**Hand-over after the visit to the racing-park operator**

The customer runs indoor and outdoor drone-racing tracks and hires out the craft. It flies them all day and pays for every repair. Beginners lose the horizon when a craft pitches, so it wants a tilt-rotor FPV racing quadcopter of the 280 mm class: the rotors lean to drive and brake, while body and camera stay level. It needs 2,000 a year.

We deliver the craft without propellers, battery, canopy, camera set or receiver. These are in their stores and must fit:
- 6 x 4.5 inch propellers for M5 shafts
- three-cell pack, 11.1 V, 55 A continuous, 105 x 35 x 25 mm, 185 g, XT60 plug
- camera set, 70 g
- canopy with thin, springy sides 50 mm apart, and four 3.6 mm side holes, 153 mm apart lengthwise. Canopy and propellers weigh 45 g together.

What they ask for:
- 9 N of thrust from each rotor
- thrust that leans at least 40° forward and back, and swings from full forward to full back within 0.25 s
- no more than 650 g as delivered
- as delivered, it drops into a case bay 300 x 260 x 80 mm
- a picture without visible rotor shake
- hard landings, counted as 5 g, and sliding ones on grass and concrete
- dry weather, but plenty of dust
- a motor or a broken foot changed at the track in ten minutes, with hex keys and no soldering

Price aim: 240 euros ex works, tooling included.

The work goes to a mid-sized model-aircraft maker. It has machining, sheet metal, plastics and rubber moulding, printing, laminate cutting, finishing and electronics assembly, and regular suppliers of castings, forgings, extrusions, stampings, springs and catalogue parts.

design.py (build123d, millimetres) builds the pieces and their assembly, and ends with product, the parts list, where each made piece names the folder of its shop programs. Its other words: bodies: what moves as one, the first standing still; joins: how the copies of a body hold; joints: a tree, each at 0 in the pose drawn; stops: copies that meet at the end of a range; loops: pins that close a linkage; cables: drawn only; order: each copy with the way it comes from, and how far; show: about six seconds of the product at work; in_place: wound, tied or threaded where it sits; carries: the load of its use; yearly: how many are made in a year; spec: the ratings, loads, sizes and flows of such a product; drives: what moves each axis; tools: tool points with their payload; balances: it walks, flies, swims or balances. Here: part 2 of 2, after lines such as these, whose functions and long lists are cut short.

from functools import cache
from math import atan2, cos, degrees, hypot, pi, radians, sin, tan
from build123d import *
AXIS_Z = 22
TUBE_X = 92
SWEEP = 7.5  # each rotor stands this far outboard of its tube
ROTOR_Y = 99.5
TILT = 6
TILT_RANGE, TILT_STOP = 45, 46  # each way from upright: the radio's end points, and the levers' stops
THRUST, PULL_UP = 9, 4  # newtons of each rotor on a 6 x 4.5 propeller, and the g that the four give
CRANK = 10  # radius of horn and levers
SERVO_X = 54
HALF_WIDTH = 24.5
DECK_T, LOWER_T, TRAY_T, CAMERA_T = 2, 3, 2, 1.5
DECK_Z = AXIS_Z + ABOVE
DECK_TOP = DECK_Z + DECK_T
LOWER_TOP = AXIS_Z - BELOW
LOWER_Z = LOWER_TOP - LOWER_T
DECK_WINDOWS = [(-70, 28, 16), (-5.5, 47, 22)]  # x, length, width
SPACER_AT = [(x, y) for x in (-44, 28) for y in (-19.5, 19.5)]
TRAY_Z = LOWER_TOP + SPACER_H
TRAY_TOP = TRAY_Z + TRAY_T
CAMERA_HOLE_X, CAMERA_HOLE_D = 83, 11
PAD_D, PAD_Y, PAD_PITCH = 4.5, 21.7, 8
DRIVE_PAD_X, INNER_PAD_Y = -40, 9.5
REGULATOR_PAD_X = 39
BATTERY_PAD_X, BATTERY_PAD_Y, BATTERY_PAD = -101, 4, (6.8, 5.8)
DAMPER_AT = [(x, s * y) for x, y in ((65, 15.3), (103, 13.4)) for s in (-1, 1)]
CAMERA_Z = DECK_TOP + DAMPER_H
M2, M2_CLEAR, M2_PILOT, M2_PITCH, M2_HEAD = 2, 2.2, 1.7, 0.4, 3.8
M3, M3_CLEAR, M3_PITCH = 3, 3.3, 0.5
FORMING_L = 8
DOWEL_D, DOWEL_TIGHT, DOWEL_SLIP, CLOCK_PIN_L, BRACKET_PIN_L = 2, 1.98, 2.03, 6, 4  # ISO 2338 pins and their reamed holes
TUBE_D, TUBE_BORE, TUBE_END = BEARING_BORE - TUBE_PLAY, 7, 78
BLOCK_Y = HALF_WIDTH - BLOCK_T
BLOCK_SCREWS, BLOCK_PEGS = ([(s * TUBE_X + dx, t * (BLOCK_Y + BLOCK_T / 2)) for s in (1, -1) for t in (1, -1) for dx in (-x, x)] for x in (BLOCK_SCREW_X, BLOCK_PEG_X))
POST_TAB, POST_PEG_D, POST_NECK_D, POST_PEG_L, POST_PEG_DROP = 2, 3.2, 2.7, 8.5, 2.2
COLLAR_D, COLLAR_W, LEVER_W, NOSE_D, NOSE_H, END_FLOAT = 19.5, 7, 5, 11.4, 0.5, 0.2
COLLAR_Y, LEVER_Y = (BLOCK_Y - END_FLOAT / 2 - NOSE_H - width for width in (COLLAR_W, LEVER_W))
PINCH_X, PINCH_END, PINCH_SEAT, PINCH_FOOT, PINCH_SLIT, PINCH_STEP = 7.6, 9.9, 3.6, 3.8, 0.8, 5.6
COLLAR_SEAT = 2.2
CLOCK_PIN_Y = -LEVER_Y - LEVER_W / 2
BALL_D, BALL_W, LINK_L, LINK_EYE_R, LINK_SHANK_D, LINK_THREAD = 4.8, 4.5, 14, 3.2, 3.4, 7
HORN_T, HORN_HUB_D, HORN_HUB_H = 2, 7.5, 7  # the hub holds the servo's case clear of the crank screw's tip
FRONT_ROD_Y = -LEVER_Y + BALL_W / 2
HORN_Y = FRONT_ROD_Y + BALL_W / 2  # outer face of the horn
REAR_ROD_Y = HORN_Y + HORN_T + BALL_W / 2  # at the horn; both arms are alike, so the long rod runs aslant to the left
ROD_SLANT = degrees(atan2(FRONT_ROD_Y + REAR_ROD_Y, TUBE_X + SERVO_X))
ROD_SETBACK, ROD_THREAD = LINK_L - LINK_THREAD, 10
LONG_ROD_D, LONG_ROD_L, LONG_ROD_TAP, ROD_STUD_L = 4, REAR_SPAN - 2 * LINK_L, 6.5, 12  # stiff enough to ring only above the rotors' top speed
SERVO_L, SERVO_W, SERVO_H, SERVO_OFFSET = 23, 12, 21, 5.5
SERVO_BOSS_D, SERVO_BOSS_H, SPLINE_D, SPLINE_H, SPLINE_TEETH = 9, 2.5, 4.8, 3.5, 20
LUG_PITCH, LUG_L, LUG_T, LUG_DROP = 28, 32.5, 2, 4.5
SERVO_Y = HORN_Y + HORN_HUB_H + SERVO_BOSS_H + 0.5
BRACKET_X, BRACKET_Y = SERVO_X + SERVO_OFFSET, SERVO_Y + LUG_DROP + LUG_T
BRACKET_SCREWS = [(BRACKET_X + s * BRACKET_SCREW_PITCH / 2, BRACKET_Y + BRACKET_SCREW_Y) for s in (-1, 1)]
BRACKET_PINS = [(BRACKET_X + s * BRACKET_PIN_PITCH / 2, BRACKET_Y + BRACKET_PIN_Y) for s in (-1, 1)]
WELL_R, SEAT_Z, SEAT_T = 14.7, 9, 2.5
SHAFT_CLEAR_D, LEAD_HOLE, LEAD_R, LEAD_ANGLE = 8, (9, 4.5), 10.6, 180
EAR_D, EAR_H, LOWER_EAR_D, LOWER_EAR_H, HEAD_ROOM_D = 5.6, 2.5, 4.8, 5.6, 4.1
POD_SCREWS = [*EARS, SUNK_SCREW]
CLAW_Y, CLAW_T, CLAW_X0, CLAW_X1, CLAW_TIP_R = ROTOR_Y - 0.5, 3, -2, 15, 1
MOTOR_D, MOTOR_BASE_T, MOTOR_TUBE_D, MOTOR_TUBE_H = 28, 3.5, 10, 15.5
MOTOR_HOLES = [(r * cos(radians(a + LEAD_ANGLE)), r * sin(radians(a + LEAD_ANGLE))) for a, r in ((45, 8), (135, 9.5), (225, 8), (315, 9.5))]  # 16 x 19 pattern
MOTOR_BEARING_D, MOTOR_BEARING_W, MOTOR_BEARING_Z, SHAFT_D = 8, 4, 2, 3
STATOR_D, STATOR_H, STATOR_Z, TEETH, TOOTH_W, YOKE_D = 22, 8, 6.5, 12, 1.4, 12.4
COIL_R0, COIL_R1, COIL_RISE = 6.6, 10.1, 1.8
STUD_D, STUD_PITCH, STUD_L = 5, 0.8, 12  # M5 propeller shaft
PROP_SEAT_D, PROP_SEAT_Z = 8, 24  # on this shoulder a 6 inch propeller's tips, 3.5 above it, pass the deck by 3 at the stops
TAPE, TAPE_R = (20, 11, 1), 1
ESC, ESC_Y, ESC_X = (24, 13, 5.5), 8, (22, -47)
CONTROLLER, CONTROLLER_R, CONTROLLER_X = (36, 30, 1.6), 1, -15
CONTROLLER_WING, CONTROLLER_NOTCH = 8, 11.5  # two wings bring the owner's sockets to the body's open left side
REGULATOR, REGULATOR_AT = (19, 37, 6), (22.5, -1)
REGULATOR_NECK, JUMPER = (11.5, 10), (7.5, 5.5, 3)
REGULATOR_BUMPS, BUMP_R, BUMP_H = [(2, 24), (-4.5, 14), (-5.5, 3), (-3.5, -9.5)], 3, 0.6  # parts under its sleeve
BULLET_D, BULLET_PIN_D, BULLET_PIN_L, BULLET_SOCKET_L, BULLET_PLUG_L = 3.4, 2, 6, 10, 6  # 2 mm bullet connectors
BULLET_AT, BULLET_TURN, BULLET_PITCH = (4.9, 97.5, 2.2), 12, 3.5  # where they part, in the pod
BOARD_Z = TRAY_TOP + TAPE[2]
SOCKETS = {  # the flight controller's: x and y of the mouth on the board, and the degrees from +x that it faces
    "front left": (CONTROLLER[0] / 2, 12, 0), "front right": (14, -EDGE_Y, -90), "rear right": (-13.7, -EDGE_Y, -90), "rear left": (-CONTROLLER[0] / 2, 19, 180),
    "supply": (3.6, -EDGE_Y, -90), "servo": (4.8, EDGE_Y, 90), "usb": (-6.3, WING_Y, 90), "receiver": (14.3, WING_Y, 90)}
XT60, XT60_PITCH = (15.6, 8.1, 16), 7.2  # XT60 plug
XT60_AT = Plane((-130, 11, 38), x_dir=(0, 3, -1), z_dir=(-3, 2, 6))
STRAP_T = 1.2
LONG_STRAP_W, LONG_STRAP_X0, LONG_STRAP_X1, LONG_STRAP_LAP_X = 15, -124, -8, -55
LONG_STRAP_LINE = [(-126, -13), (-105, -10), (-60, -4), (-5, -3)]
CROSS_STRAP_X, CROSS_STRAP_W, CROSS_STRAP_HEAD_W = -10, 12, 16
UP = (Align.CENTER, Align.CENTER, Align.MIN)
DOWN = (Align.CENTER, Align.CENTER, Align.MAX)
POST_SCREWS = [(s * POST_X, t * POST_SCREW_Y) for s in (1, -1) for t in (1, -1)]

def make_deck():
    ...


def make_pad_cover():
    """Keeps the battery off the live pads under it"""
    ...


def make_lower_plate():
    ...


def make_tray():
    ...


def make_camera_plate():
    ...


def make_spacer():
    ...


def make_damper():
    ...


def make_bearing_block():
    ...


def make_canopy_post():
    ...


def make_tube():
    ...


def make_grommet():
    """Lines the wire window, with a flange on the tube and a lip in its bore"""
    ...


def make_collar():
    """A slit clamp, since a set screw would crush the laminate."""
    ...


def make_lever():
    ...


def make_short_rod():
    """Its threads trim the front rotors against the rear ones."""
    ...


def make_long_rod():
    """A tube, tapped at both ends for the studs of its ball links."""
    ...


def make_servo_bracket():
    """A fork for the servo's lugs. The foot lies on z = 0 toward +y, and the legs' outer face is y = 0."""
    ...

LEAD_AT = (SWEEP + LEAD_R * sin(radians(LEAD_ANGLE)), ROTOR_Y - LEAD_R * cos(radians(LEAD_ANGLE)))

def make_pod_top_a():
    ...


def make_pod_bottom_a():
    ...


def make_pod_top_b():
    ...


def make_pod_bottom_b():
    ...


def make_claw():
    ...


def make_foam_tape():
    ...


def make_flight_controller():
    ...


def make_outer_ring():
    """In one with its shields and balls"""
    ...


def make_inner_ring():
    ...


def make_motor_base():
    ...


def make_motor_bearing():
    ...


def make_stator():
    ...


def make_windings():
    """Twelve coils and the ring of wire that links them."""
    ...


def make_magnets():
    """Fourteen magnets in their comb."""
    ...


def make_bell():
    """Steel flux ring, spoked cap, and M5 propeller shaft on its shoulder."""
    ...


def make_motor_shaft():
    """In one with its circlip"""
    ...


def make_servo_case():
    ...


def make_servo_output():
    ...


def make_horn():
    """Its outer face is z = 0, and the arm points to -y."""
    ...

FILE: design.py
def make_link_socket():
    """The ball's axis is z, and the shank points along +x."""
    with BuildPart() as socket:
        Cylinder(LINK_EYE_R, 2.6)
        with BuildSketch(Plane.YZ.offset(BALL_D / 2)):
            Circle(LINK_SHANK_D / 2)
        extrude(amount=LINK_L - BALL_D / 2)
        Sphere(BALL_D / 2 + 0.02, mode=Mode.SUBTRACT)
        with Locations(Plane.YZ.offset(LINK_L)):
            Hole(M2 / 2, depth=LINK_THREAD + 2)
    return socket.part


def make_link_ball():
    with BuildPart() as ball:
        Sphere(BALL_D / 2)
        Cylinder(1.6, BALL_W)
        Hole(M2 / 2 + 0.025)
    return ball.part


def make_speed_controller():
    """In its sleeve, which shows the six transistors and the capacitor."""
    with BuildPart() as esc:
        Box(ESC[0], ESC[1], ESC[2] - 0.6, align=UP)
        fillet(esc.edges().filter_by(Axis.X), 1)
        with Locations((2, 0, ESC[2])):
            with GridLocations(6, 4, 2, 3):
                Box(5, 3.2, 1, align=DOWN)
            with Locations((-9, 0, 0)):
                Box(4, 8, 1, align=DOWN)
    return esc.part


def make_regulator():
    with BuildPart() as regulator:
        Box(*REGULATOR, align=UP)
        with Locations(((REGULATOR[0] - REGULATOR_NECK[0]) / 2, REGULATOR[1] / 2, 0)):
            Box(REGULATOR_NECK[0], 2 * REGULATOR_NECK[1], REGULATOR[2], align=UP)
        fillet(regulator.edges().filter_by(Axis.Z), 2)
        fillet(regulator.faces().sort_by(Axis.Z)[-1].edges(), 1.2)
        with Locations(*[(x, y, REGULATOR[2] + BUMP_H - BUMP_R) for x, y in REGULATOR_BUMPS]):
            Sphere(BUMP_R, arc_size1=30, align=None)
    return regulator.part


def make_jumper():
    with BuildPart() as jumper:
        Box(*JUMPER, align=(Align.CENTER, Align.MAX, Align.MIN))
        chamfer(jumper.edges().filter_by(Axis.Y), 0.4)
    return jumper.part


def make_battery_plug():
    """XT60 male: its mouth points along +z, and its solder cups along -z."""
    with BuildPart() as plug:
        with BuildSketch() as shell:
            Rectangle(*XT60[:2])
            chamfer(shell.vertices().group_by(Axis.X)[0], 2.6)
        extrude(amount=XT60[2])
        with BuildSketch(Plane.XY.offset(XT60[2])):
            offset(shell.sketch, -0.9, kind=Kind.INTERSECTION)
            with GridLocations(XT60_PITCH, 0, 2, 1):
                Circle(1.75, mode=Mode.SUBTRACT)
        extrude(amount=-8, mode=Mode.SUBTRACT)
        chamfer(plug.faces().sort_by(Axis.Z)[0].edges(), 1.2)
        with Locations((0, 0, XT60[2] - 1.5)):
            with GridLocations(XT60_PITCH, 0, 2, 1):
                Cylinder(1.8, 2, align=UP, mode=Mode.SUBTRACT)
        with GridLocations(XT60_PITCH, 0, 2, 1):
            Cylinder(2.1, 1.5, align=DOWN)
    return plug.part


def make_phase_socket():
    """On a speed controller's lead, in its sleeve; its mouth is z = 0, and faces +z."""
    with BuildPart() as socket:
        Cylinder(BULLET_D / 2, BULLET_SOCKET_L, align=DOWN)
        chamfer(socket.edges().sort_by(Axis.Z)[0], 0.6)
        Hole(BULLET_PIN_D / 2, depth=BULLET_PIN_L + 0.5)
    return socket.part


def make_phase_plug():
    """On a motor's lead, in its sleeve; its sprung pin points to -z."""
    with BuildPart() as plug:
        Cylinder(BULLET_D / 2, BULLET_PLUG_L, align=UP)
        chamfer(plug.edges().sort_by(Axis.Z)[-1], 0.6)
        Cylinder(BULLET_PIN_D / 2, BULLET_PIN_L, align=DOWN)
        chamfer(plug.edges().sort_by(Axis.Z)[0], 0.4)
    return plug.part


def band(points, radius, thickness=STRAP_T):
    """A strap's side view: a closed band outside the line through points."""
    with BuildSketch() as side:
        Polygon(*points, align=None)
        fillet(side.vertices(), radius)
        inside = side.sketch
        offset(amount=thickness)
        add(inside, mode=Mode.SUBTRACT)
    return side.sketch


def make_long_strap():
    """Threaded through both windows of the deck, whose top is z = 0; without the battery it lies in a loose loop."""
    t, x0, x1, lap = STRAP_T, LONG_STRAP_X0 + STRAP_T, LONG_STRAP_X1 - STRAP_T, LONG_STRAP_LAP_X
    rear, front = DECK_WINDOWS[0][0] + DECK_WINDOWS[0][1] / 2 - t, DECK_WINDOWS[1][0] - DECK_WINDOWS[1][1] / 2 + t
    loop = [(x0, t), (rear - 2 * t, t), (rear - t, -DECK_T), (front + t, -DECK_T), (front + 2 * t, t), (x1, t), (x1, 3), (lap, 3), (x0 + 16, 4), (x0 + 9, 7), (x0, 7)]
    with BuildPart() as strap:
        extrude(Plane.XZ * band(loop, 0.8), 2 * LONG_STRAP_W, both=True)
        with Locations((lap, 0, 3 + t / 2)):  # the end that lies over the other
            Box(x1 - lap - 1, 2 * LONG_STRAP_W, 1.2 * t, align=(Align.MIN, Align.CENTER, Align.MIN))
        with BuildSketch(Plane.XY.offset(7 + t / 2)):  # pull tab
            with Locations((x0 + 1, LONG_STRAP_LINE[0][1] + 1)):
                Ellipse(10, LONG_STRAP_W / 2 + 0.5)
                Rectangle(12, 2 * LONG_STRAP_W, align=(Align.MIN, Align.CENTER), mode=Mode.INTERSECT)
        extrude(amount=1.2 * t)
        with BuildPart(mode=Mode.INTERSECT):
            Box(-4 * x0, LONG_STRAP_W, 2 * DECK_T, align=DOWN)
            with BuildSketch():
                with BuildLine():
                    for s in (1, -1):
                        Spline(*[(x, y + s * LONG_STRAP_W / 2) for x, y in LONG_STRAP_LINE])
                    for x, y in (LONG_STRAP_LINE[0], LONG_STRAP_LINE[-1]):
                        Line((x, y - LONG_STRAP_W / 2), (x, y + LONG_STRAP_W / 2))
                make_face()
            extrude(amount=12, dir=(0, 0, 1))
    return strap.part


def make_cross_strap():
    """Wrapped twice round the body and over the long strap, with its slotted head on the left; the deck's top is z = 0."""
    y, low, top, t = HALF_WIDTH + 1, LOWER_Z - DECK_TOP, 3 + 1.7 * STRAP_T, 2 * STRAP_T
    with BuildPart() as strap:
        extrude(Plane.YZ * band([(-y, low), (y, low), (y, top), (-LONG_STRAP_W, top), (-y, 2.5)], 1.5, t), CROSS_STRAP_W / 2, both=True)
        with BuildSketch(Plane.XY.offset(top)):
            with Locations((0, HALF_WIDTH / 2 - 2)):
                RectangleRounded(CROSS_STRAP_HEAD_W, HALF_WIDTH + 4, 3)
        extrude(amount=t)
        with BuildSketch(Plane.XY.offset(top + t)):  # the two ends
            with Locations((0, -7.5)):
                RectangleRounded(CROSS_STRAP_W - 1, 14, 4)
            with Locations((1.5, HALF_WIDTH - 9)):
                RectangleRounded(CROSS_STRAP_W - 4, 22, 2)
        extrude(amount=STRAP_T)
    return strap.part


def cap_screw(d, length, head=M2_HEAD):
    """ISO 4762 head."""
    with BuildPart() as screw:
        Cylinder(head / 2, d, align=UP)
        chamfer(screw.edges().sort_by(Axis.Z)[-1], 0.15)
        Cylinder(d / 2, length, align=DOWN)
        chamfer(screw.edges().sort_by(Axis.Z)[0], 0.24)
        with BuildSketch(Plane.XY.offset(d)):
            RegularPolygon(0.75, 6, major_radius=False)
        extrude(amount=-1.1, mode=Mode.SUBTRACT)
    return screw.part


def make_motor_screw():
    """ISO 7380 M3x6."""
    with BuildPart() as screw:
        with BuildSketch(Plane.XZ):
            with BuildLine():
                Polyline((1.3, 1.65), (0, 1.65), (0, -6), (1.15, -6), (M3 / 2, -5.64), (M3 / 2, 0), (2.85, 0), (2.85, 0.25))
                RadiusArc((2.85, 0.25), (1.3, 1.65), -3)
            make_face()
        revolve(axis=Axis.Z)
        with BuildSketch(Plane.XY.offset(1.65)):
            RegularPolygon(1, 6, major_radius=False)
        extrude(amount=-1.1, mode=Mode.SUBTRACT)
    return screw.part


def make_rod_stud():
    """ISO 4026 M2x12."""
    with BuildPart() as screw:
        Cylinder(M2 / 2, ROD_STUD_L, align=DOWN)
        chamfer(screw.edges().sort_by(Axis.Z)[0], 0.24)
        with BuildSketch():
            RegularPolygon(0.45, 6, major_radius=False)
        extrude(amount=-1.2, mode=Mode.SUBTRACT)
    return screw.part


def dowel(length):
    """ISO 2338."""
    with BuildPart() as pin:
        Cylinder(DOWEL_D / 2, length, align=UP)
        chamfer(pin.edges().filter_by(GeomType.CIRCLE), 0.2)
    return pin.part


def m2_nut(height):
    """ISO 4032, or ISO 10511 if its collar stands higher than the hexagon."""
    with BuildPart() as nut:
        with BuildSketch():
            RegularPolygon(2, 6, major_radius=False)
        extrude(amount=1.6)
        Cylinder(1.85, height, align=UP)
        Hole(M2 / 2)
    return nut.part


# ---------------------------------------------------------------- places

FLIP = Rot(180, 0, 0)
TO_RIGHT = Rot(90, 0, 0)  # a piece's z points to -y, and its y up
TO_LEFT = Rot(0, 0, 180) * TO_RIGHT  # a piece's z points to +y, and its y up
FRONT = Pos(TUBE_X, 0, AXIS_Z) * Rot(0, TILT, 0)
REAR = Pos(-TUBE_X, 0, AXIS_Z) * Rot(0, TILT, 0) * Rot(0, 0, 180)
SERVO = Pos(SERVO_X, SERVO_Y, AXIS_Z) * TO_RIGHT
HORN = Pos(SERVO_X, HORN_Y, AXIS_Z) * Rot(0, TILT, 0) * TO_RIGHT
CORNERS = [(FRONT, 1), (FRONT, -1), (REAR, 1), (REAR, -1)]  # front left, front right, rear right, rear left
MOTORS = [arm * Pos(SWEEP, s * ROTOR_Y, SEAT_Z) * Rot(0, 0, 0 if s > 0 else -90 - 2 * LEAD_ANGLE) for arm, s in CORNERS]
BLOCKS = [Pos(x, s * BLOCK_Y, AXIS_Z) * (TO_LEFT if s > 0 else TO_RIGHT) for x in (TUBE_X, -TUBE_X) for s in (1, -1)]
COLLARS = [arm * Pos(0, COLLAR_Y, 0) * Rot(0, 180, 0) * TO_LEFT for arm in (FRONT, REAR)]  # their screws face up
LEVERS = [arm * Pos(0, -LEVER_Y, 0) * TO_RIGHT for arm in (FRONT, REAR)]
PIN_DX, PIN_Z = -CRANK * sin(radians(TILT)), AXIS_Z - CRANK * cos(radians(TILT))
BALLS = [Pos(x + PIN_DX, y, PIN_Z) * way for x, y, way in (
    (SERVO_X, FRONT_ROD_Y, TO_RIGHT), (TUBE_X, FRONT_ROD_Y, TO_LEFT), (-TUBE_X, -FRONT_ROD_Y, TO_RIGHT), (SERVO_X, REAR_ROD_Y, TO_LEFT))]
LINKS = [*BALLS[:2], *(place * Rot(0, ROD_SLANT, 0) for place in BALLS[2:])]
ALONG_LINK = Rot(0, 90, 0)  # a piece's z runs along a link's shank
BULLETS = [arm * Pos(BULLET_AT[0], s * BULLET_AT[1], BULLET_AT[2]) * Rot(0, 0, -s * BULLET_TURN) * Pos(k * BULLET_PITCH, 0, 0) * Rot(-90 * s, 0, 0) for arm, s in CORNERS for k in (-1, 0, 1)]
ESCS = [Pos(x, s * t * ESC_Y, BOARD_Z) * Rot(0, 0, 90 - 90 * s) for x, s in zip(ESC_X, (1, -1)) for t in (1, -1)]
REGULATOR_PLACE = Pos(*REGULATOR_AT, DECK_TOP + TAPE[2])

if __name__ == "__main__":
    block, post, damper, spacer, tape = make_bearing_block(), make_canopy_post(), make_damper(), make_spacer(), make_foam_tape()
    tube, lever, collar, claw, esc = make_tube(), make_lever(), make_collar(), make_claw(), make_speed_controller()
    top_a, top_b, bottom_a, bottom_b = make_pod_top_a(), make_pod_top_b(), make_pod_bottom_a(), make_pod_bottom_b()
    outer_ring, inner_ring, socket, ball = make_outer_ring(), make_inner_ring(), make_link_socket(), make_link_ball()
    base, motor_bearing, stator, windings = make_motor_base(), make_motor_bearing(), make_stator(), make_windings()
    bell, magnets, shaft = make_bell(), make_magnets(), make_motor_shaft()
    grommet, phase_socket, phase_plug = make_grommet(), make_phase_socket(), make_phase_plug()
    motor_screw, rod_stud, forming_screw = make_motor_screw(), make_rod_stud(), cap_screw(M2, FORMING_L)
    clock_pin, bracket_pin = dowel(CLOCK_PIN_L), dowel(BRACKET_PIN_L)
    m2x4, m2x5, m2x6, m2x8, m2x14 = (cap_screw(M2, length) for length in (4, 5, 6, 8, 14))
    assembly = Compound(children=[
        Pos(0, 0, LOWER_Z) * make_lower_plate(),  # Lower plate-1
        Pos(0, 0, DECK_Z) * make_deck(),  # Deck-1
        Pos(0, 0, TRAY_Z) * make_tray(),  # Tray-1
        Pos(0, 0, CAMERA_Z) * make_camera_plate(),  # Camera plate-1
        Pos(DRIVE_PAD_X, 0, DECK_TOP) * make_pad_cover(),  # Pad cover-1
        *[Pos(x, y, DECK_TOP) * damper for x, y in DAMPER_AT],  # Damper
        *[Pos(x, y, LOWER_TOP) * spacer for x, y in SPACER_AT],  # Spacer
        *[Pos(x, y, DECK_Z - POST_PEG_DROP) * Rot(0, 0, 0 if y > 0 else 180) * post for x, y in POST_SCREWS],  # Canopy post
        *[place * block for place in BLOCKS],  # Bearing block
        *[place * outer_ring for place in BLOCKS],  # Bearing outer ring
        *[place * inner_ring for place in BLOCKS],  # Bearing inner ring
        *[arm * tube for arm in (FRONT, REAR)],  # Tube
        *[arm * grommet for arm in (FRONT, REAR)],  # Grommet
        *[place * lever for place in LEVERS],  # Lever
        *[place * collar for place in COLLARS],  # Collar
        *[arm * top_a for arm in (FRONT, REAR)],  # Pod top A
        *[arm * top_b for arm in (FRONT, REAR)],  # Pod top B
        *[arm * bottom_a for arm in (FRONT, REAR)],  # Pod bottom A
        *[arm * bottom_b for arm in (FRONT, REAR)],  # Pod bottom B
        *[arm * Pos(0, s * CLAW_Y, 0) * TO_RIGHT * claw for arm, s in CORNERS],  # Claw
        *[place * base for place in MOTORS],  # Motor base
        *[place * Pos(0, 0, z) * motor_bearing for place in MOTORS for z in (MOTOR_BEARING_Z, MOTOR_TUBE_H - MOTOR_BEARING_W)],  # Motor bearing
        *[place * stator for place in MOTORS],  # Motor stator
        *[place * windings for place in MOTORS],  # Motor windings
        *[place * bell for place in MOTORS],  # Motor bell
        *[place * magnets for place in MOTORS],  # Motor magnets
        *[place * shaft for place in MOTORS],  # Motor shaft
        *[place * phase_socket for place in BULLETS],  # Phase socket
        *[place * phase_plug for place in BULLETS],  # Phase plug
        Pos(BRACKET_X, BRACKET_Y, LOWER_TOP) * make_servo_bracket(),  # Servo bracket-1
        SERVO * make_servo_case(),  # Servo case-1
        SERVO * Rot(0, 0, -TILT) * make_servo_output(),  # Servo output-1
        HORN * make_horn(),  # Servo horn-1
        *[place * socket for place in LINKS],  # Link socket
        *[place * ball for place in BALLS],  # Link ball
        LINKS[0] * Pos(ROD_SETBACK, 0, 0) * ALONG_LINK * make_short_rod(),  # Short rod-1
        LINKS[2] * Pos(LINK_L, 0, 0) * ALONG_LINK * make_long_rod(),  # Long rod-1
        *[place * Pos(ROD_SETBACK, 0, 0) * ALONG_LINK * FLIP * rod_stud for place in LINKS[2:]],  # Rod stud
        *[place * esc for place in ESCS],  # Speed controller
        Pos(CONTROLLER_X, 0, BOARD_Z) * make_flight_controller(),  # Flight controller-1
        REGULATOR_PLACE * make_regulator(),  # Regulator-1
        REGULATOR_PLACE * Pos(0, -REGULATOR[1] / 2, 0) * make_jumper(),  # Regulator jumper-1
        *[place * Pos(0, 0, -TAPE[2]) * tape for place in ESCS],  # Foam tape
        *[Pos(CONTROLLER_X + s * TAPE[1], CONTROLLER_WING / 2, TRAY_TOP) * Rot(0, 0, 90) * tape for s in (1, -1)],  # Foam tape
        REGULATOR_PLACE * Pos(3, 0, -TAPE[2]) * Rot(0, 0, 90) * tape,  # Foam tape
        XT60_AT.location * make_battery_plug(),  # Battery plug-1
        Pos(0, 0, DECK_TOP) * make_long_strap(),  # Long strap-1
        Pos(CROSS_STRAP_X, 0, DECK_TOP) * make_cross_strap(),  # Cross strap-1
        *[Pos(x, y, DECK_TOP) * forming_screw for x, y in BLOCK_SCREWS],  # Deck screw
        *[Pos(x, y, LOWER_Z) * FLIP * forming_screw for x, y in BLOCK_SCREWS],  # Plate screw
        *[Pos(x, y, DECK_TOP) * m2x6 for x, y in POST_SCREWS],  # Post screw
        *[arm * Pos(x, s * y, EAR_H) * forming_screw for arm, s in CORNERS for x, y in POD_SCREWS],  # Pod screw
        *[place * Pos(x, y, -SEAT_T) * FLIP * motor_screw for place in MOTORS for x, y in MOTOR_HOLES],  # Motor screw
        *[Pos(x, y, LOWER_Z) * FLIP * m2x6 for x, y in SPACER_AT],  # Spacer screw
        *[Pos(x, y, TRAY_TOP) * m2x5 for x, y in SPACER_AT],  # Tray screw
        *[Pos(x, y, LOWER_Z) * FLIP * m2x5 for x, y in BRACKET_SCREWS],  # Bracket screw
        *[Pos(x, y, LOWER_TOP - BRACKET_PIN_L / 2) * bracket_pin for x, y in BRACKET_PINS],  # Bracket pin
        *[SERVO * Pos(SERVO_OFFSET + s * LUG_PITCH / 2, 0, -LUG_DROP) * m2x4 for s in (1, -1)],  # Servo screw
        HORN * m2x8,  # Horn screw-1
        HORN * Pos(0, -CRANK, BALL_W) * m2x14,  # Crank screw-1
        HORN * Pos(0, -CRANK, -HORN_T - BALL_W) * FLIP * m2_nut(2.2),  # Crank nut-1
        LINKS[0] * Pos(LINK_L, 0, 0) * ALONG_LINK * m2_nut(1.6),  # Jam nut-1
        *[place * Pos(0, -CRANK, -BALL_W) * FLIP * m2x8 for place in LEVERS],  # Ball screw
        *[place * Pos(-PINCH_X, -PINCH_SEAT, LEVER_W / 2) * Rot(90, 0, 0) * m2x8 for place in LEVERS],  # Pinch screw
        *[place * Pos(-PINCH_X, -COLLAR_SEAT, COLLAR_W / 2) * Rot(90, 0, 0) * m2x6 for place in COLLARS],  # Collar screw
        *[arm * Pos(0, CLOCK_PIN_Y, TUBE_BORE / 2) * clock_pin for arm in (FRONT, REAR)],  # Clock pin
    ])


def copies(name, *numbers):
    return [f"{name}-{n}" for n in numbers]


def four(name, k):
    return copies(name, *range(4 * k - 3, 4 * k + 1))


def put(names, way, travel=30):
    return {"put": names, "from": list(way), "travel": travel}


def toward(place, x, y, z):
    """A direction of a placed piece, in the product's frame."""
    return tuple((place * Pos(x, y, z)).position - place.position)


def thread(male, d, pitch, start, end):
    return {"male": male, "d": d, "pitch": pitch, "from": list(start), "to": list(end)}


CARBON, NYLON, ANODISED = "#2e2f35 plastic", "#3b3e4a plastic", "#26272d paint"
MOTOR_NAME, SERVO_NAME = "brushless outrunner motor 2208, 2500 rpm/V, 11.1 V, 30 A peak, M5 shaft", "digital micro servo, metal gears, 5 V, 0.29 N m, JST PH lead"
LINK_NAME, BEARING_NAME, REGULATOR_NAME = "ball link M2 with 4.8 mm ball", "ball bearing 6700-ZZ 10 x 15 x 4", "switching regulator 5 V 3 A, JST PH lead with a pack-voltage core"
BULLET_NAME = "gold bullet connector 2 mm, 25 A, sleeved"
FORMING_SCREW = {"bought": "thread-forming socket screw for plastics 2 x 8", "material": "steel", "finish": "blackened steel", "threads": [thread(True, M2, -0.8, (0, 0, 0), (0, 0, -FORMING_L))]}
ROTORS = ["front left rotor", "front right rotor", "rear right rotor", "rear left rotor"]
ARMS = ["front arm", "front arm", "rear arm", "rear arm"]
POD_TOPS = ["Pod top A-1", "Pod top B-1", "Pod top A-2", "Pod top B-2"]
POD_BOTTOMS = ["Pod bottom A-1", "Pod bottom B-1", "Pod bottom A-2", "Pod bottom B-2"]
TILT_TRAVEL = [-TILT_STOP - TILT, TILT_STOP - TILT]
ARM_UP, ARM_DOWN = toward(FRONT, 0, 0, 1), toward(FRONT, 0, 0, -1)
X, Y, Z, MINUS_X, MINUS_Y, MINUS_Z = (1, 0, 0), (0, 1, 0), (0, 0, 1), (-1, 0, 0), (0, -1, 0), (0, 0, -1)


def black_screw(size):
    return {"bought": size, "finish": "blackened steel"}


def motor_stator(k):
    return [f"Motor base-{k}", f"Motor stator-{k}", f"Motor windings-{k}", *copies("Motor bearing", 2 * k - 1, 2 * k)]


def motor_rotor(k):
    return [f"Motor bell-{k}", f"Motor magnets-{k}", f"Motor shaft-{k}"]


def bullets(k):
    return [[f"Phase socket-{n}", f"Phase plug-{n}"] for n in range(3 * k - 2, 3 * k + 1)]


def corner(k):
    return [POD_TOPS[k - 1], POD_BOTTOMS[k - 1], f"Claw-{k}", *motor_stator(k), *(half for pair in bullets(k) for half in pair), *four("Pod screw", k), *four("Motor screw", k)]


def arm_pieces(k):
    return [*(f"{name}-{k}" for name in ("Tube", "Grommet", "Lever", "Clock pin", "Pinch screw", "Ball screw", "Collar", "Collar screw")), f"Link ball-{k + 1}",
            *copies("Bearing inner ring", 2 * k - 1, 2 * k), *corner(2 * k - 1), *corner(2 * k)]


def bearing(k):
    return [f"Bearing outer ring-{k}", f"Bearing inner ring-{k}"]


def onto_rod(k, *names):
    """From the end of a push rod that has link k: these pieces, then the link."""
    way = toward(LINKS[k - 1], -1, 0, 0)
    return [*(put([name], way) for name in names), put([f"Link socket-{k}", f"Link ball-{k}"], way)]


def block_steps(k):
    way = MINUS_Y if k % 2 else Y
    return [{"group": f"block {k}", "steps": [{"put": [f"Bearing block-{k}"]}, put(bearing(k), way)]}]


def arm_steps(k, arm, rod, blocks):
    """The lever is pinned before it is pinched, and the collar stays loose until the blocks stand on the lower plate. blocks: at the lever, at the collar."""
    out, back = toward(arm, 0, -1, 0), toward(arm, 0, 1, 0)
    return [{"put": [f"Tube-{k}"]}, put([f"Grommet-{k}"], toward(arm, -1, 0, 0)), put([f"Lever-{k}"], out, 80), put([f"Clock pin-{k}"], ARM_UP), put([f"Pinch screw-{k}"], ARM_DOWN),
            put([rod], MINUS_Z), put([f"Ball screw-{k}"], back), put([f"Collar-{k}"], back, 80), put([f"@block {blocks[0]}"], out, 80), put([f"@block {blocks[1]}"], back, 80)]


def pod_steps(k):
    """The motor is plugged to the leads that hang from the tube's end while the pod is still open below."""
    return [
        {"group": f"pod top {k}", "steps": [{"put": [POD_TOPS[k - 1]]}, put(motor_stator(k) + motor_rotor(k), ARM_UP), put(four("Motor screw", k), ARM_DOWN)]},
        {"group": f"pod bottom {k}", "steps": [{"put": [POD_BOTTOMS[k - 1]]}, put([f"Claw-{k}"], ARM_DOWN)]},
        put([f"@pod top {k}"], ARM_UP), *(put(pair, ARM_DOWN) for pair in bullets(k)), put([f"@pod bottom {k}"], ARM_DOWN), put(four("Pod screw", k), ARM_UP),
    ]


RED, BLACK, WHITE = "#d8262c rubber", "black rubber", "white rubber"
BATTERY_WIRE, POWER_WIRE, MOTOR_WIRE, FEED_WIRE, SIGNAL_WIRE = 4.2, 2.3, 1.8, 1.5, 1.0  # 12, 18, 20, 22 and 26 AWG, in silicone
ESC_Z, ESC_TOP, UNDER_DECK, SOCKET_Z = BOARD_Z + ESC[2] / 2, BOARD_Z + ESC[2], DECK_Z - POWER_WIRE / 2, BOARD_Z + CONTROLLER[2] + 1.6
LEAD_BEND, WINDOW_LEAD = 7, (-6.5, 2.1)  # the phase leads' radius in the grommet, and where each bundle leaves it
LOOP_BEND, LOOP_PITCH, LOOP_X = 8, 2.4, (24, 9, -1)  # the power leads' service loops: inner radius, red beside black, and where the front, the upper rear and the lower rear ones turn
FRONT_END, ESC_SIDE = ESC_X[0] + ESC[0] / 2, ESC_Y + ESC[1] / 2
# The phase leads' free bows, in the order of the corners: places and directions. They pass over the push rods, and are still slack at the stops
PHASE_BOWS = [
    [((FRONT_END, ESC_Y - 2.5, ESC_Z), (1, -0.7, 0.4)), ((SERVO_X - 2, -7, AXIS_Z + 7.5), (1, 0, -0.1))],
    [((FRONT_END, -ESC_Y - 3, ESC_Z), (0.8, -1, 0)), ((48.5, -26, AXIS_Z), X), ((59.5, -18, AXIS_Z + 1.5), (0.6, 1, 0.1))],
    *([((ESC_X[1] + 2, s * ESC_SIDE, ESC_Z), (-1, 1.1 * s, 0.3)), ((-60, s * 19.5, AXIS_Z + 6.5), (-1, -0.6 * s, 0.1))] for s in (-1, 1)),
]


def wire(d, finish, *points):
    """Each point: place and direction, on the frame."""
    return {"d": d, "finish": finish, "through": [["frame", at, way] for at, way in points]}


def ribbon(d, finishes, *points, bunched=(), spread=None):
    """Wires side by side. Each point: body, place, direction, and the way in which the row lies. At the bunched points, three wires lie in a triangle; spread gives points a wider pitch."""
    def place(k, n, at, way, row):
        across, pitch = k - (len(finishes) - 1) / 2, (spread or {}).get(n, d + 0.05)
        if n not in bunched:
            return Vector(at) + Vector(row).normalized() * across * pitch
        return Vector(at) + Vector(row).normalized() * across * pitch / 2 + Vector(way).cross(Vector(row)).normalized() * (2 - 3 * abs(across)) * pitch * tan(radians(30)) / 2

    return [{"d": d, "finish": finish, "through": [[body, place(k, n, at, way, row), way] for n, (body, at, way, row) in enumerate(points)]} for k, finish in enumerate(finishes)]


def on_arm(k, *points):
    """Points of a ribbon, given for a front left pod, in corner k."""
    arm, s = CORNERS[k]
    return [(ARMS[k], (arm * Pos(x, s * y, z)).position, toward(arm, u, s * v, w), toward(arm, s * a, b, s * c)) for (x, y, z), (u, v, w), (a, b, c) in points]


def bullet_end(along):
    """The point of a ribbon at the bullets, so far from where they part."""
    way = Vector(sin(radians(BULLET_TURN)), cos(radians(BULLET_TURN)), 0)
    return Vector(BULLET_AT) + way * along, way, Vector(Z).cross(way)

def phase_leads(k):
    """From a speed controller in a free bow, through the grommet, and along the tube's bore to the sockets in the pod."""
    s = CORNERS[k][1]
    bow = [("frame", at, way, Vector(way).cross(Vector(0, 0, s)).cross(Vector(way))) for at, way in PHASE_BOWS[k]]
    turn = [((WINDOW_LEAD[0] + LEAD_BEND * sin(a), WINDOW_LEAD[1] + LEAD_BEND * (1 - cos(a)), 0), (cos(a), sin(a), 0), Z) for a in map(radians, (0, 30, 60, 90))]
    inside = [*turn, ((0, TUBE_END / 2, 0), Y, (-1, 0, 1)), ((0, TUBE_END - 4, 0.5), Y, MINUS_X), bullet_end(-BULLET_SOCKET_L)]
    last = len(bow) + len(inside) - 1
    return ribbon(MOTOR_WIRE, [BLACK] * 3, *bow, *on_arm(k, *inside), bunched=range(last), spread={last: BULLET_PITCH})


def motor_leads(k):
    """From the plugs up through the motor's seat to the windings."""
    at, way, row = bullet_end(BULLET_PLUG_L)
    rise = LEAD_AT[1] - at.Y
    turn = [(at + way * rise * sin(a) + (0, 0, rise * (1 - cos(a))), way * cos(a) + (0, 0, sin(a)), row) for a in map(radians, (0, 45, 90))]
    coil = (turn[-1][0] + (0, -0.5, SEAT_Z + STATOR_Z - COIL_RISE - turn[-1][0].Z), (0, -0.2, 1), row)
    return ribbon(MOTOR_WIRE, [BLACK] * 3, *on_arm(k, *turn, coil), spread={0: BULLET_PITCH, 1: 3.3, 2: 3.1, 3: 3.1})


def half_turn(x, y, z, radius, s, rise=0.0):
    """A loop round (x, y) that goes out along +x and comes back on side s, rising as it goes."""
    return [((x + radius * sin(a), y - s * radius * cos(a), z + rise * a / pi), (cos(a), s * sin(a), rise / (pi * radius))) for a in map(radians, range(0, 181, 45))]


def power_leads(s):
    """From the two speed controllers of one side to their pads under the deck. Each is 95 long or more, so that the deck can lie on its back beside the frame."""
    minus, plus, low = DRIVE_PAD_X - PAD_PITCH / 2, DRIVE_PAD_X + PAD_PITCH / 2, UNDER_DECK - LOOP_PITCH
    front, rear, top = ESC_X[0] - ESC[0] / 2 + 2, ESC_X[1] + ESC[0] / 2, ESC_TOP + POWER_WIRE / 2
    leads = []
    for finish, radius in ((RED, LOOP_BEND), (BLACK, LOOP_BEND + LOOP_PITCH)):
        y = s * (PAD_Y - LOOP_BEND - 1.3)  # the front pair goes forward over its controller, and comes back along the deck's edge to the outer pads
        pad = [((plus, s * PAD_Y, UNDER_DECK), MINUS_X)] if finish == RED else [((plus + 2, s * (PAD_Y + 0.5), low), MINUS_X), ((minus, s * PAD_Y, UNDER_DECK), (-1, 0, 0.6))]
        leads.append(wire(POWER_WIRE, finish, ((front, y - s * radius, top), X), *half_turn(LOOP_X[0], y, top + 0.2, radius, s, 1.5), ((0, y + s * radius, UNDER_DECK), MINUS_X),
                          ((plus + 16, y + s * radius, UNDER_DECK), MINUS_X), *pad))
        y = -s * (INNER_PAD_Y - LOOP_BEND + 1.8)  # the rear pairs turn in the deck's window, one under the other, to the far inner pads
        x, z = (LOOP_X[1], UNDER_DECK) if s < 0 else (LOOP_X[2], low)
        pad = [((plus, -s * INNER_PAD_Y, UNDER_DECK), MINUS_X)] if finish == RED else [((plus + 2, y - s * radius, UNDER_DECK), MINUS_X), ((minus, -s * INNER_PAD_Y, UNDER_DECK), (-1, s, 0))]
        leads.append(wire(POWER_WIRE, finish, ((rear, y + s * radius, ESC_TOP - 1), (1, 0, 0.5)), ((rear + 17, y + s * radius, UNDER_DECK - 0.5), X), *half_turn(x, y, z, radius, -s),
                          ((rear + 20, y - s * radius, UNDER_DECK), MINUS_X), *pad))
    return leads


def mouth(name, rise=0.0):
    """The middle of a socket's mouth on the flight controller."""
    x, y, _ = SOCKETS[name]
    return Vector(CONTROLLER_X + x, y, SOCKET_Z + rise)


def signal_lead(name, *points):
    """Pulse and ground, from a socket in a loop to the side of its speed controller. Each point: x, y, and the degrees from +x that it heads."""
    way = [(mouth(name), SOCKETS[name][2]), *(((x, y, ESC_Z), heading) for x, y, heading in points)]
    return ribbon(SIGNAL_WIRE, [WHITE, BLACK], *(("frame", at, (cos(radians(heading)), sin(radians(heading)), 0), Z) for at, heading in way))


def battery_lead(finish, s, bow):
    cup = XT60_AT.from_local_coords((s * XT60_PITCH / 2, 0, -1.5))
    return wire(BATTERY_WIRE, finish, ((BATTERY_PAD_X, s * BATTERY_PAD_Y, DECK_Z - BATTERY_WIRE / 2), MINUS_X), (bow, (-1, 0.3, 0)), (cup, XT60_AT.z_dir))


FEED_Y = REGULATOR_AT[1] + REGULATOR[1] / 2 + REGULATOR_NECK[1]

# Rails
#   11.1 V: the owner's three-cell pack, by the XT60 and two 12 AWG leads to the deck; 20 A in hover, 82 A with all motors at their rating, 122 A at their peak.
#     Without end the pack bears 55 A, the plug 60, the deck 82 and the leads 88. They take the peak for the seconds of a climb, as on all such racers: the flight
#     controller reckons the current from throttle and pack voltage, and holds its mean over ten seconds to 55 A. There is no fuse or switch: the plug is the isolator.
#   5 V, 3 A: the regulator, fed from the deck by the red and black pair, by its three-core lead to the flight controller; the white core carries the pack's voltage.
#   4.7 V, 0.2 A: on the flight controller, from 5 V or from USB through a diode each, for the receiver and the 3.3 V regulator. USB reaches neither servo nor buzzer.
#   3.3 V, 0.15 A: the flight controller's own regulator, for processor and gyro.
# Loads
#   Four motors, 20 A each and 30 A peak (24 A in a phase): one speed controller each, fed from its pair of deck pads; three leads through the tube to bullet connectors in the pod.
#   Four speed controllers' pulse inputs: the flight controller's timer outputs, by a white and black pair each. No speed controller cuts off by itself.
#   Tilt servo with its potentiometer, 1.2 A at stall: 5 V and pulse from the flight controller, by its three-core lead.
#   Pack voltage: a divider to the processor's converter. Under 10.5 V it sounds its buzzer, and under 9.9 V it eases all four motors together.
#   Gyro and accelerometer: on the flight controller. The owner's receiver lies on the lower plate's tail, plugs in at the left side, and disarms the motors.
# Power leads are soldered through the deck's plated holes. The bullets fit in any order, and two swapped reverse the motor.
# The signal and 5 V leads have keyed JST plugs, and end at the sockets' mouths
CABLES = [
    battery_lead(RED, 1, (-116, 4.5, 27.5)),
    battery_lead(BLACK, -1, (-116, -1, 28.5)),
    *(lead for s in (1, -1) for lead in power_leads(s)),
    *signal_lead("front left", (7.8, 16.8, 90), (12.6, 21.6, 0), (18.5, ESC_SIDE, -80)),
    *signal_lead("front right", (7, -20.5, 0), (15, -ESC_SIDE, 75)),
    *signal_lead("rear right", (-34.5, -20, 180), (-40, -ESC_SIDE, 105)),
    *signal_lead("rear left", (-40, ESC_SIDE, -105)),
    *(lead for k in range(4) for lead in phase_leads(k) + motor_leads(k)),
    wire(FEED_WIRE, RED, ((26, FEED_Y, DECK_TOP + 4.5), (1, 0.7, 0)), ((29.5, FEED_Y + 1.1, DECK_TOP + 4.4), X), ((35.5, FEED_Y - 5, DECK_TOP + 4), MINUS_Y), ((35.5, -10, DECK_TOP + 3), MINUS_Y), ((REGULATOR_PAD_X - PAD_PITCH / 2, -PAD_Y, DECK_TOP + FEED_WIRE / 2), (0, -1, -0.2))),
    wire(FEED_WIRE, BLACK, ((26, FEED_Y, DECK_TOP + 2.8), (1, 0.8, 0)), ((31, FEED_Y + 1.8, DECK_TOP + 2.5), X), ((37.5, FEED_Y - 4.7, DECK_TOP + 2), MINUS_Y), ((38, -5, DECK_TOP + 1.2), MINUS_Y), ((REGULATOR_PAD_X + PAD_PITCH / 2, -PAD_Y, DECK_TOP + FEED_WIRE / 2), (0.5, -1, 0))),
    *ribbon(SIGNAL_WIRE, [WHITE, RED, BLACK], *(("frame", *point) for point in (
        ((29, REGULATOR_AT[1] - REGULATOR[1] / 2, DECK_TOP + 3), MINUS_Y, MINUS_X), ((28.5, -26.4, DECK_Z - 1), (-0.15, 0, -1), MINUS_X), ((18, -24.3, AXIS_Z + 1), MINUS_X, Z), ((-20, -24.3, AXIS_Z), MINUS_X, Z), ((-45, -25.5, AXIS_Z - 1.3), MINUS_X, MINUS_Y),
        ((-49.3, -25.2, AXIS_Z + 3), Z, MINUS_Y), ((-45, -24.9, AXIS_Z + 7.3), X, MINUS_Y), ((-21, -23.5, AXIS_Z + 3.5), (1, 0.2, 0), MINUS_Y), (mouth("supply", 1), Y, X)))),
    *ribbon(SIGNAL_WIRE, [WHITE, RED, BLACK], *(("frame", *point) for point in (
        ((SERVO_X + SERVO_OFFSET - SERVO_L / 2, SERVO_Y + SERVO_H - 2.5, AXIS_Z), MINUS_X, Z), ((20, 22.5, AXIS_Z + 4.5), (-1, 0, 0.1), Z), ((-2, 22.5, AXIS_Z + 5.5), MINUS_X, Y),
        (mouth("servo", 1), MINUS_Y, MINUS_X)))),
]

product = {
    "name": "Tilt-rotor FPV racing quadcopter, 280 mm",
    "yearly": 2000,
    "pieces": {
        "Lower plate": {"folder": "lower_plate", "material": "phenolic laminate", "finish": CARBON},
        "Tray": {"folder": "tray", "material": "phenolic laminate", "finish": CARBON},
        "Camera plate": {"folder": "camera_plate", "material": "phenolic laminate", "finish": "#45454d plastic"},
        "Tube": {"folder": "tube", "material": "phenolic laminate", "finish": "#45454d plastic"},
        "Deck": {"folder": "deck", "material": "FR4", "finish": "#22242b plastic"},
        "Pad cover": {"folder": "pad_cover", "material": "FR4", "finish": "#22242b plastic"},  # without copper
        "Flight controller": {"folder": "flight_controller", "material": "FR4", "finish": "#22242b plastic"},
        "Damper": {"folder": "damper", "material": "silicone", "finish": "black rubber"},
        "Grommet": {"folder": "grommet", "material": "silicone", "finish": "black rubber"},
        "Spacer": {"folder": "spacer", "material": "brass C360", "finish": "brass"},
        "Canopy post": {"folder": "canopy_post", "material": "zinc", "finish": "#3b3e4a paint"},
        "Bearing block": {"folder": "bearing_block", "material": "PA6-GF30", "finish": NYLON},
        "Pod top A": {"folder": "pod_top_a", "material": "PA6-GF30", "finish": NYLON},
        "Pod top B": {"folder": "pod_top_b", "material": "PA6-GF30", "finish": NYLON},
        "Pod bottom A": {"folder": "pod_bottom_a", "material": "PA6-GF30", "finish": NYLON},
        "Pod bottom B": {"folder": "pod_bottom_b", "material": "PA6-GF30", "finish": NYLON},
        "Claw": {"folder": "claw", "material": "PA6", "finish": NYLON},
        "Lever": {"folder": "lever", "material": "aluminium 6061-T6", "finish": "black anodised aluminium"},
        "Collar": {"folder": "collar", "material": "aluminium 6061-T6", "finish": "black anodised aluminium"},
        "Servo bracket": {"folder": "servo_bracket", "material": "steel DC01", "finish": "zinc steel"},
        "Short rod": {"folder": "short_rod", "material": "stainless steel 304", "finish": "stainless steel"},
        "Long rod": {"folder": "long_rod", "material": "aluminium 6061-T6", "finish": "aluminium"},
        "Foam tape": {"folder": "foam_tape", "material": "foam", "finish": "black rubber"},
        "Bearing outer ring": {"bought": BEARING_NAME, "material": "steel", "finish": "blackened steel", "grams": 1.2},
        "Bearing inner ring": {"bought": BEARING_NAME, "material": "steel", "finish": "steel", "grams": 0.7},
        "Motor base": {"bought": MOTOR_NAME, "material": "aluminium", "finish": ANODISED, "grams": 5, "threads": [thread(False, M3, M3_PITCH, (x, y, 0), (x, y, MOTOR_BASE_T)) for x, y in MOTOR_HOLES]},
        "Motor bearing": {"bought": MOTOR_NAME, "material": "steel", "finish": "steel", "grams": 0.8},
        "Motor stator": {"bought": MOTOR_NAME, "material": "steel", "finish": "blackened steel", "grams": 9},
        "Motor windings": {"bought": MOTOR_NAME, "material": "copper", "finish": "copper", "grams": 8},
        "Motor bell": {"bought": MOTOR_NAME, "material": "steel", "finish": ANODISED, "grams": 11, "threads": [thread(True, STUD_D, STUD_PITCH, (0, 0, PROP_SEAT_Z), (0, 0, PROP_SEAT_Z + STUD_L))]},
        "Motor magnets": {"bought": MOTOR_NAME, "material": "steel", "finish": "steel", "grams": 6.5},
        "Motor shaft": {"bought": MOTOR_NAME, "material": "steel", "finish": "steel", "grams": 1.3},
        "Servo case": {"bought": SERVO_NAME, "material": "ABS", "finish": "black plastic", "grams": 19},
        "Servo output": {"bought": SERVO_NAME, "material": "brass", "finish": "brass", "grams": 1, "threads": [thread(False, M2, M2_PITCH, (0, 0, SERVO_BOSS_H + SPLINE_H), (0, 0, SERVO_BOSS_H + SPLINE_H - 5))]},
        "Servo horn": {"bought": "aluminium servo horn, 20 teeth, 10 mm, hub 7 mm high", "material": "aluminium", "finish": "aluminium", "grams": 0.8},
        "Link socket": {"bought": LINK_NAME, "material": "PA6", "finish": "black plastic", "grams": 0.15, "threads": [thread(False, M2, M2_PITCH, (LINK_L, 0, 0), (ROD_SETBACK - 2, 0, 0))]},
        "Link ball": {"bought": LINK_NAME, "material": "brass", "finish": "brass", "grams": 0.4},
        "Speed controller": {"bought": "sleeved brushless speed controller 30 A, 2 to 4 cells, multirotor firmware, JST SH lead", "material": "FR4", "finish": "black plastic", "grams": 5},  # without its leads
        "Phase socket": {"bought": BULLET_NAME, "material": "brass", "finish": "black plastic", "grams": 0.4},
        "Phase plug": {"bought": BULLET_NAME, "material": "brass", "finish": "black plastic", "grams": 0.35},
        "Regulator": {"bought": REGULATOR_NAME, "material": "FR4", "finish": "#3d3a44 plastic", "grams": 11},
        "Regulator jumper": {"bought": REGULATOR_NAME, "material": "PA6", "finish": "#e2505a plastic", "grams": 0.3},
        "Battery plug": {"bought": "XT60 male battery plug 60 A", "material": "PA6", "finish": "#f7d43c plastic", "grams": 3.5},
        "Long strap": {"bought": "hook-and-loop battery strap 15 x 300", "material": "fabric", "finish": "#33343c fabric", "grams": 4},
        "Cross strap": {"bought": "hook-and-loop battery strap 12 x 350", "material": "fabric", "finish": "#2a2f38 fabric", "grams": 2.5},
        # Forming screws hold by their grip in the nylon; screws in metal threads go in with medium threadlocker
        "Deck screw": FORMING_SCREW,
        "Plate screw": FORMING_SCREW,
        "Post screw": black_screw("ISO4762 M2x6"),
        "Pod screw": FORMING_SCREW,
        "Motor screw": black_screw("ISO7380 M3x6"),
        "Spacer screw": black_screw("ISO4762 M2x6"),
        "Tray screw": black_screw("ISO4762 M2x5"),
        "Bracket screw": black_screw("ISO4762 M2x5"),
        "Bracket pin": {"bought": "ISO2338 2x4"},
        "Servo screw": black_screw("ISO4762 M2x4"),
        "Horn screw": black_screw("ISO4762 M2x8"),
        "Crank screw": black_screw("ISO4762 M2x14"),
        "Jam nut": {"bought": "ISO4032 M2"},
        "Crank nut": {"bought": "ISO10511 M2"},
        "Ball screw": black_screw("ISO4762 M2x8"),
        "Pinch screw": black_screw("ISO4762 M2x8"),
        "Collar screw": black_screw("ISO4762 M2x6"),
        "Clock pin": {"bought": "ISO2338 2x6"},
        "Rod stud": black_screw("ISO4026 M2x12"),
    },
    "bodies": {
        "frame": ["Lower plate-1"],
        "horn": ["Servo output-1", "Servo horn-1", "Horn screw-1", "Crank screw-1", "Crank nut-1", *copies("Link ball", 1, 4)],
        "front rod": ["Short rod-1", *copies("Link socket", 1, 2), "Jam nut-1"],
        "rear rod": ["Long rod-1", *copies("Link socket", 3, 4), *copies("Rod stud", 1, 2)],
        "front arm": arm_pieces(1),
        "rear arm": arm_pieces(2),
        **{name: motor_rotor(k) for k, name in enumerate(ROTORS, 1)},
    },
    "joins": [
        *([f"Bearing outer ring-{k}", f"Bearing block-{k}", "press"] for k in range(1, 5)),  # and shut in between the block's lip and the collar or lever
        *([f"{hub}-{k}", f"Tube-{k}", "clamp"] for hub in ("Lever", "Collar") for k in (1, 2)),
        *([f"Clock pin-{k}", f"Lever-{k}", "press"] for k in (1, 2)),
        *([f"Bracket pin-{k}", "Servo bracket-1", "press"] for k in (1, 2)),
        *([f"Grommet-{k}", f"Tube-{k}", "snap"] for k in (1, 2)),
        *([shell[k], f"Tube-{k // 2 + 1}", "clamp"] for shell in (POD_TOPS, POD_BOTTOMS) for k in range(4)),
        *([f"Claw-{k}", POD_BOTTOMS[k - 1], "snap"] for k in range(1, 5)),
        *([f"Damper-{k}", plate, "snap"] for k in range(1, 5) for plate in ("Deck-1", "Camera plate-1")),  # buttoned through their holes
        *([f"Foam tape-{k}", "Tray-1", "glue"] for k in range(1, 7)),  # the tape is self-adhesive
        *([f"Foam tape-{k}", f"Speed controller-{k}", "glue"] for k in range(1, 5)),
        *([f"Foam tape-{k}", "Flight controller-1", "glue"] for k in (5, 6)),
        ["Foam tape-7", "Deck-1", "glue"], ["Foam tape-7", "Regulator-1", "glue"],
        ["Pad cover-1", "Deck-1", "glue"],
        ["Long strap-1", "Deck-1", "tie"], ["Cross strap-1", "Lower plate-1", "tie"],  # closed by hook and loop
    ],
    "joints": [
        {"name": "tilt", "type": "hinge", "on": "frame", "moves": "horn", "at": [SERVO_X, SERVO_Y, AXIS_Z], "axis": Y, "range": TILT_TRAVEL},
        {"name": "front tilt", "type": "hinge", "on": "frame", "moves": "front arm", "at": [TUBE_X, 0, AXIS_Z], "axis": Y, "range": TILT_TRAVEL},
        {"name": "rear tilt", "type": "hinge", "on": "frame", "moves": "rear arm", "at": [-TUBE_X, 0, AXIS_Z], "axis": Y, "range": TILT_TRAVEL},
        {"name": "front link", "type": "hinge", "on": "horn", "moves": "front rod", "at": LINKS[0].position, "axis": Y},
        {"name": "rear link", "type": "hinge", "on": "horn", "moves": "rear rod", "at": LINKS[3].position, "axis": Y},
        *({"name": name, "type": "hinge", "on": arm, "moves": name, "at": (place * Pos(0, 0, STATOR_Z)).position, "axis": ARM_UP} for name, arm, place in zip(ROTORS, ARMS, MOTORS)),
    ],
    "stops": [{"joint": joint, "at": at, "between": pair} for joint, pair in (("front tilt", ["Lever-1", "Bearing block-2"]), ("rear tilt", ["Lever-2", "Bearing block-3"])) for at in TILT_TRAVEL],
    "loops": [
        {"between": ["front rod", "front arm"], "at": LINKS[1].position, "axis": Y},
        {"between": ["rear rod", "rear arm"], "at": LINKS[2].position, "axis": Y},
    ],
    "drives": [
        {"joint": "tilt", "by": ["Servo case-1", "Servo output-1"], "rated": 0.1, "peak": 0.29, "speed": 860},
        *({"joint": name, "by": [f"Motor stator-{k}", f"Motor magnets-{k}"], "rated": 0.076, "peak": 0.11, "speed": 27750 * 6} for k, name in enumerate(ROTORS, 1)),
    ],
    "tools": [{"on": "Camera plate-1", "at": [CAMERA_HOLE_X, 0, CAMERA_Z + CAMERA_T], "payload_kg": 0.07}],
    "balances": True,  # it flies, once the owner has fitted propellers, battery and receiver
    "carries": [{"on": ["Deck-1"], "newtons": 1.8 * PULL_UP}, {"on": ["Camera plate-1"], "newtons": 0.7 * PULL_UP}],  # battery and camera set at full throttle
    "cables": CABLES,
    "order": [
        {"group": "front rod", "steps": [{"put": ["Short rod-1"]}, *onto_rod(1, "Jam nut-1"), *onto_rod(2)]},  # the far link can't turn on its ball, and needs no nut
        {"group": "rear rod", "steps": [{"put": ["Long rod-1"]}, *onto_rod(3, "Rod stud-1"), *onto_rod(4, "Rod stud-2")]},
        *(step for k in range(1, 5) for step in block_steps(k)),
        {"group": "front arm", "steps": arm_steps(1, FRONT, "@front rod", (2, 1))},
        {"group": "rear arm", "steps": arm_steps(2, REAR, "@rear rod", (3, 4))},
        {"group": "servo", "steps": [
            {"put": ["Servo bracket-1"]}, put(copies("Bracket pin", 1, 2), MINUS_Z), put(["Servo case-1", "Servo output-1"], MINUS_Y), put(copies("Servo screw", 1, 2), MINUS_Y),
            put(["Servo horn-1"], MINUS_Y), put(["Horn screw-1"], MINUS_Y)]},
        # On the bench, the speed controllers, the regulator and the battery lead are soldered to the deck; the joints are cut flush with its top, and all its pads lacquered before the cover goes on
        {"group": "deck", "steps": [
            {"put": ["Deck-1"]}, put(four("Canopy post", 1), MINUS_Z), put(four("Post screw", 1), Z), put(four("Damper", 1), Z), put(["Camera plate-1"], Z),
            put(["Foam tape-7"], Z), put(["Regulator-1", "Regulator jumper-1"], Z), put(["Pad cover-1"], Z), {"put": ["Long strap-1"], "in_place": "threaded"}]},
        {"put": ["Lower plate-1"]},
        put(["@front arm"], Z), put(four("Plate screw", 1), MINUS_Z), put(["@rear arm"], Z), put(four("Plate screw", 2), MINUS_Z), put(copies("Collar screw", 1, 2), ARM_UP),
        put(["@servo"], Z), put(copies("Bracket screw", 1, 2), MINUS_Z), put(["Crank screw-1"], MINUS_Y), {"put": ["Crank nut-1"], "path": [[0, 3.5, 0], [0, 0, -30]]},
        put(four("Spacer", 1), Z), put(four("Spacer screw", 1), MINUS_Z), put(["Tray-1"], Z), put(four("Tray screw", 1), Z),
        # The deck lies on its back beside the frame while the boards are taped down and plugged, and the phase leads pushed through the grommets and out of the tubes' ends
        put(copies("Foam tape", *range(1, 7)), Z), put([*four("Speed controller", 1), "Flight controller-1"], Z),
        put(["@deck"], Z), put(copies("Deck screw", *range(1, 9)), Z), put(["Battery plug-1"], Z),  # the plug hangs on its leads
        *(step for k in range(1, 5) for step in pod_steps(k)),
        {"put": ["Cross strap-1"], "in_place": "wound"},
    ],
    "show": [
        {"move": {"tilt": tilt - TILT, **{name: (-1) ** k * 360 * turns for k, name in enumerate(ROTORS)}}, "seconds": seconds, "steady": True}
        for tilt, turns, seconds in ((0, 2, 1), (TILT_RANGE, 5, 1.5), (-TILT_RANGE, 10, 2.5), (TILT, 13, 1.5))
    ],
    "spec": {"grams": 590, "size": [None, 233, None], "volts": 11.1, "mates": [[f"Motor bell-{k}", "M5"] for k in range(1, 5)],
             "loads": [{"on": f"Motor base-{k}", "newtons": THRUST, "way": ARM_UP, "at": place.position} for k, place in enumerate(MOTORS, 1)]},
}
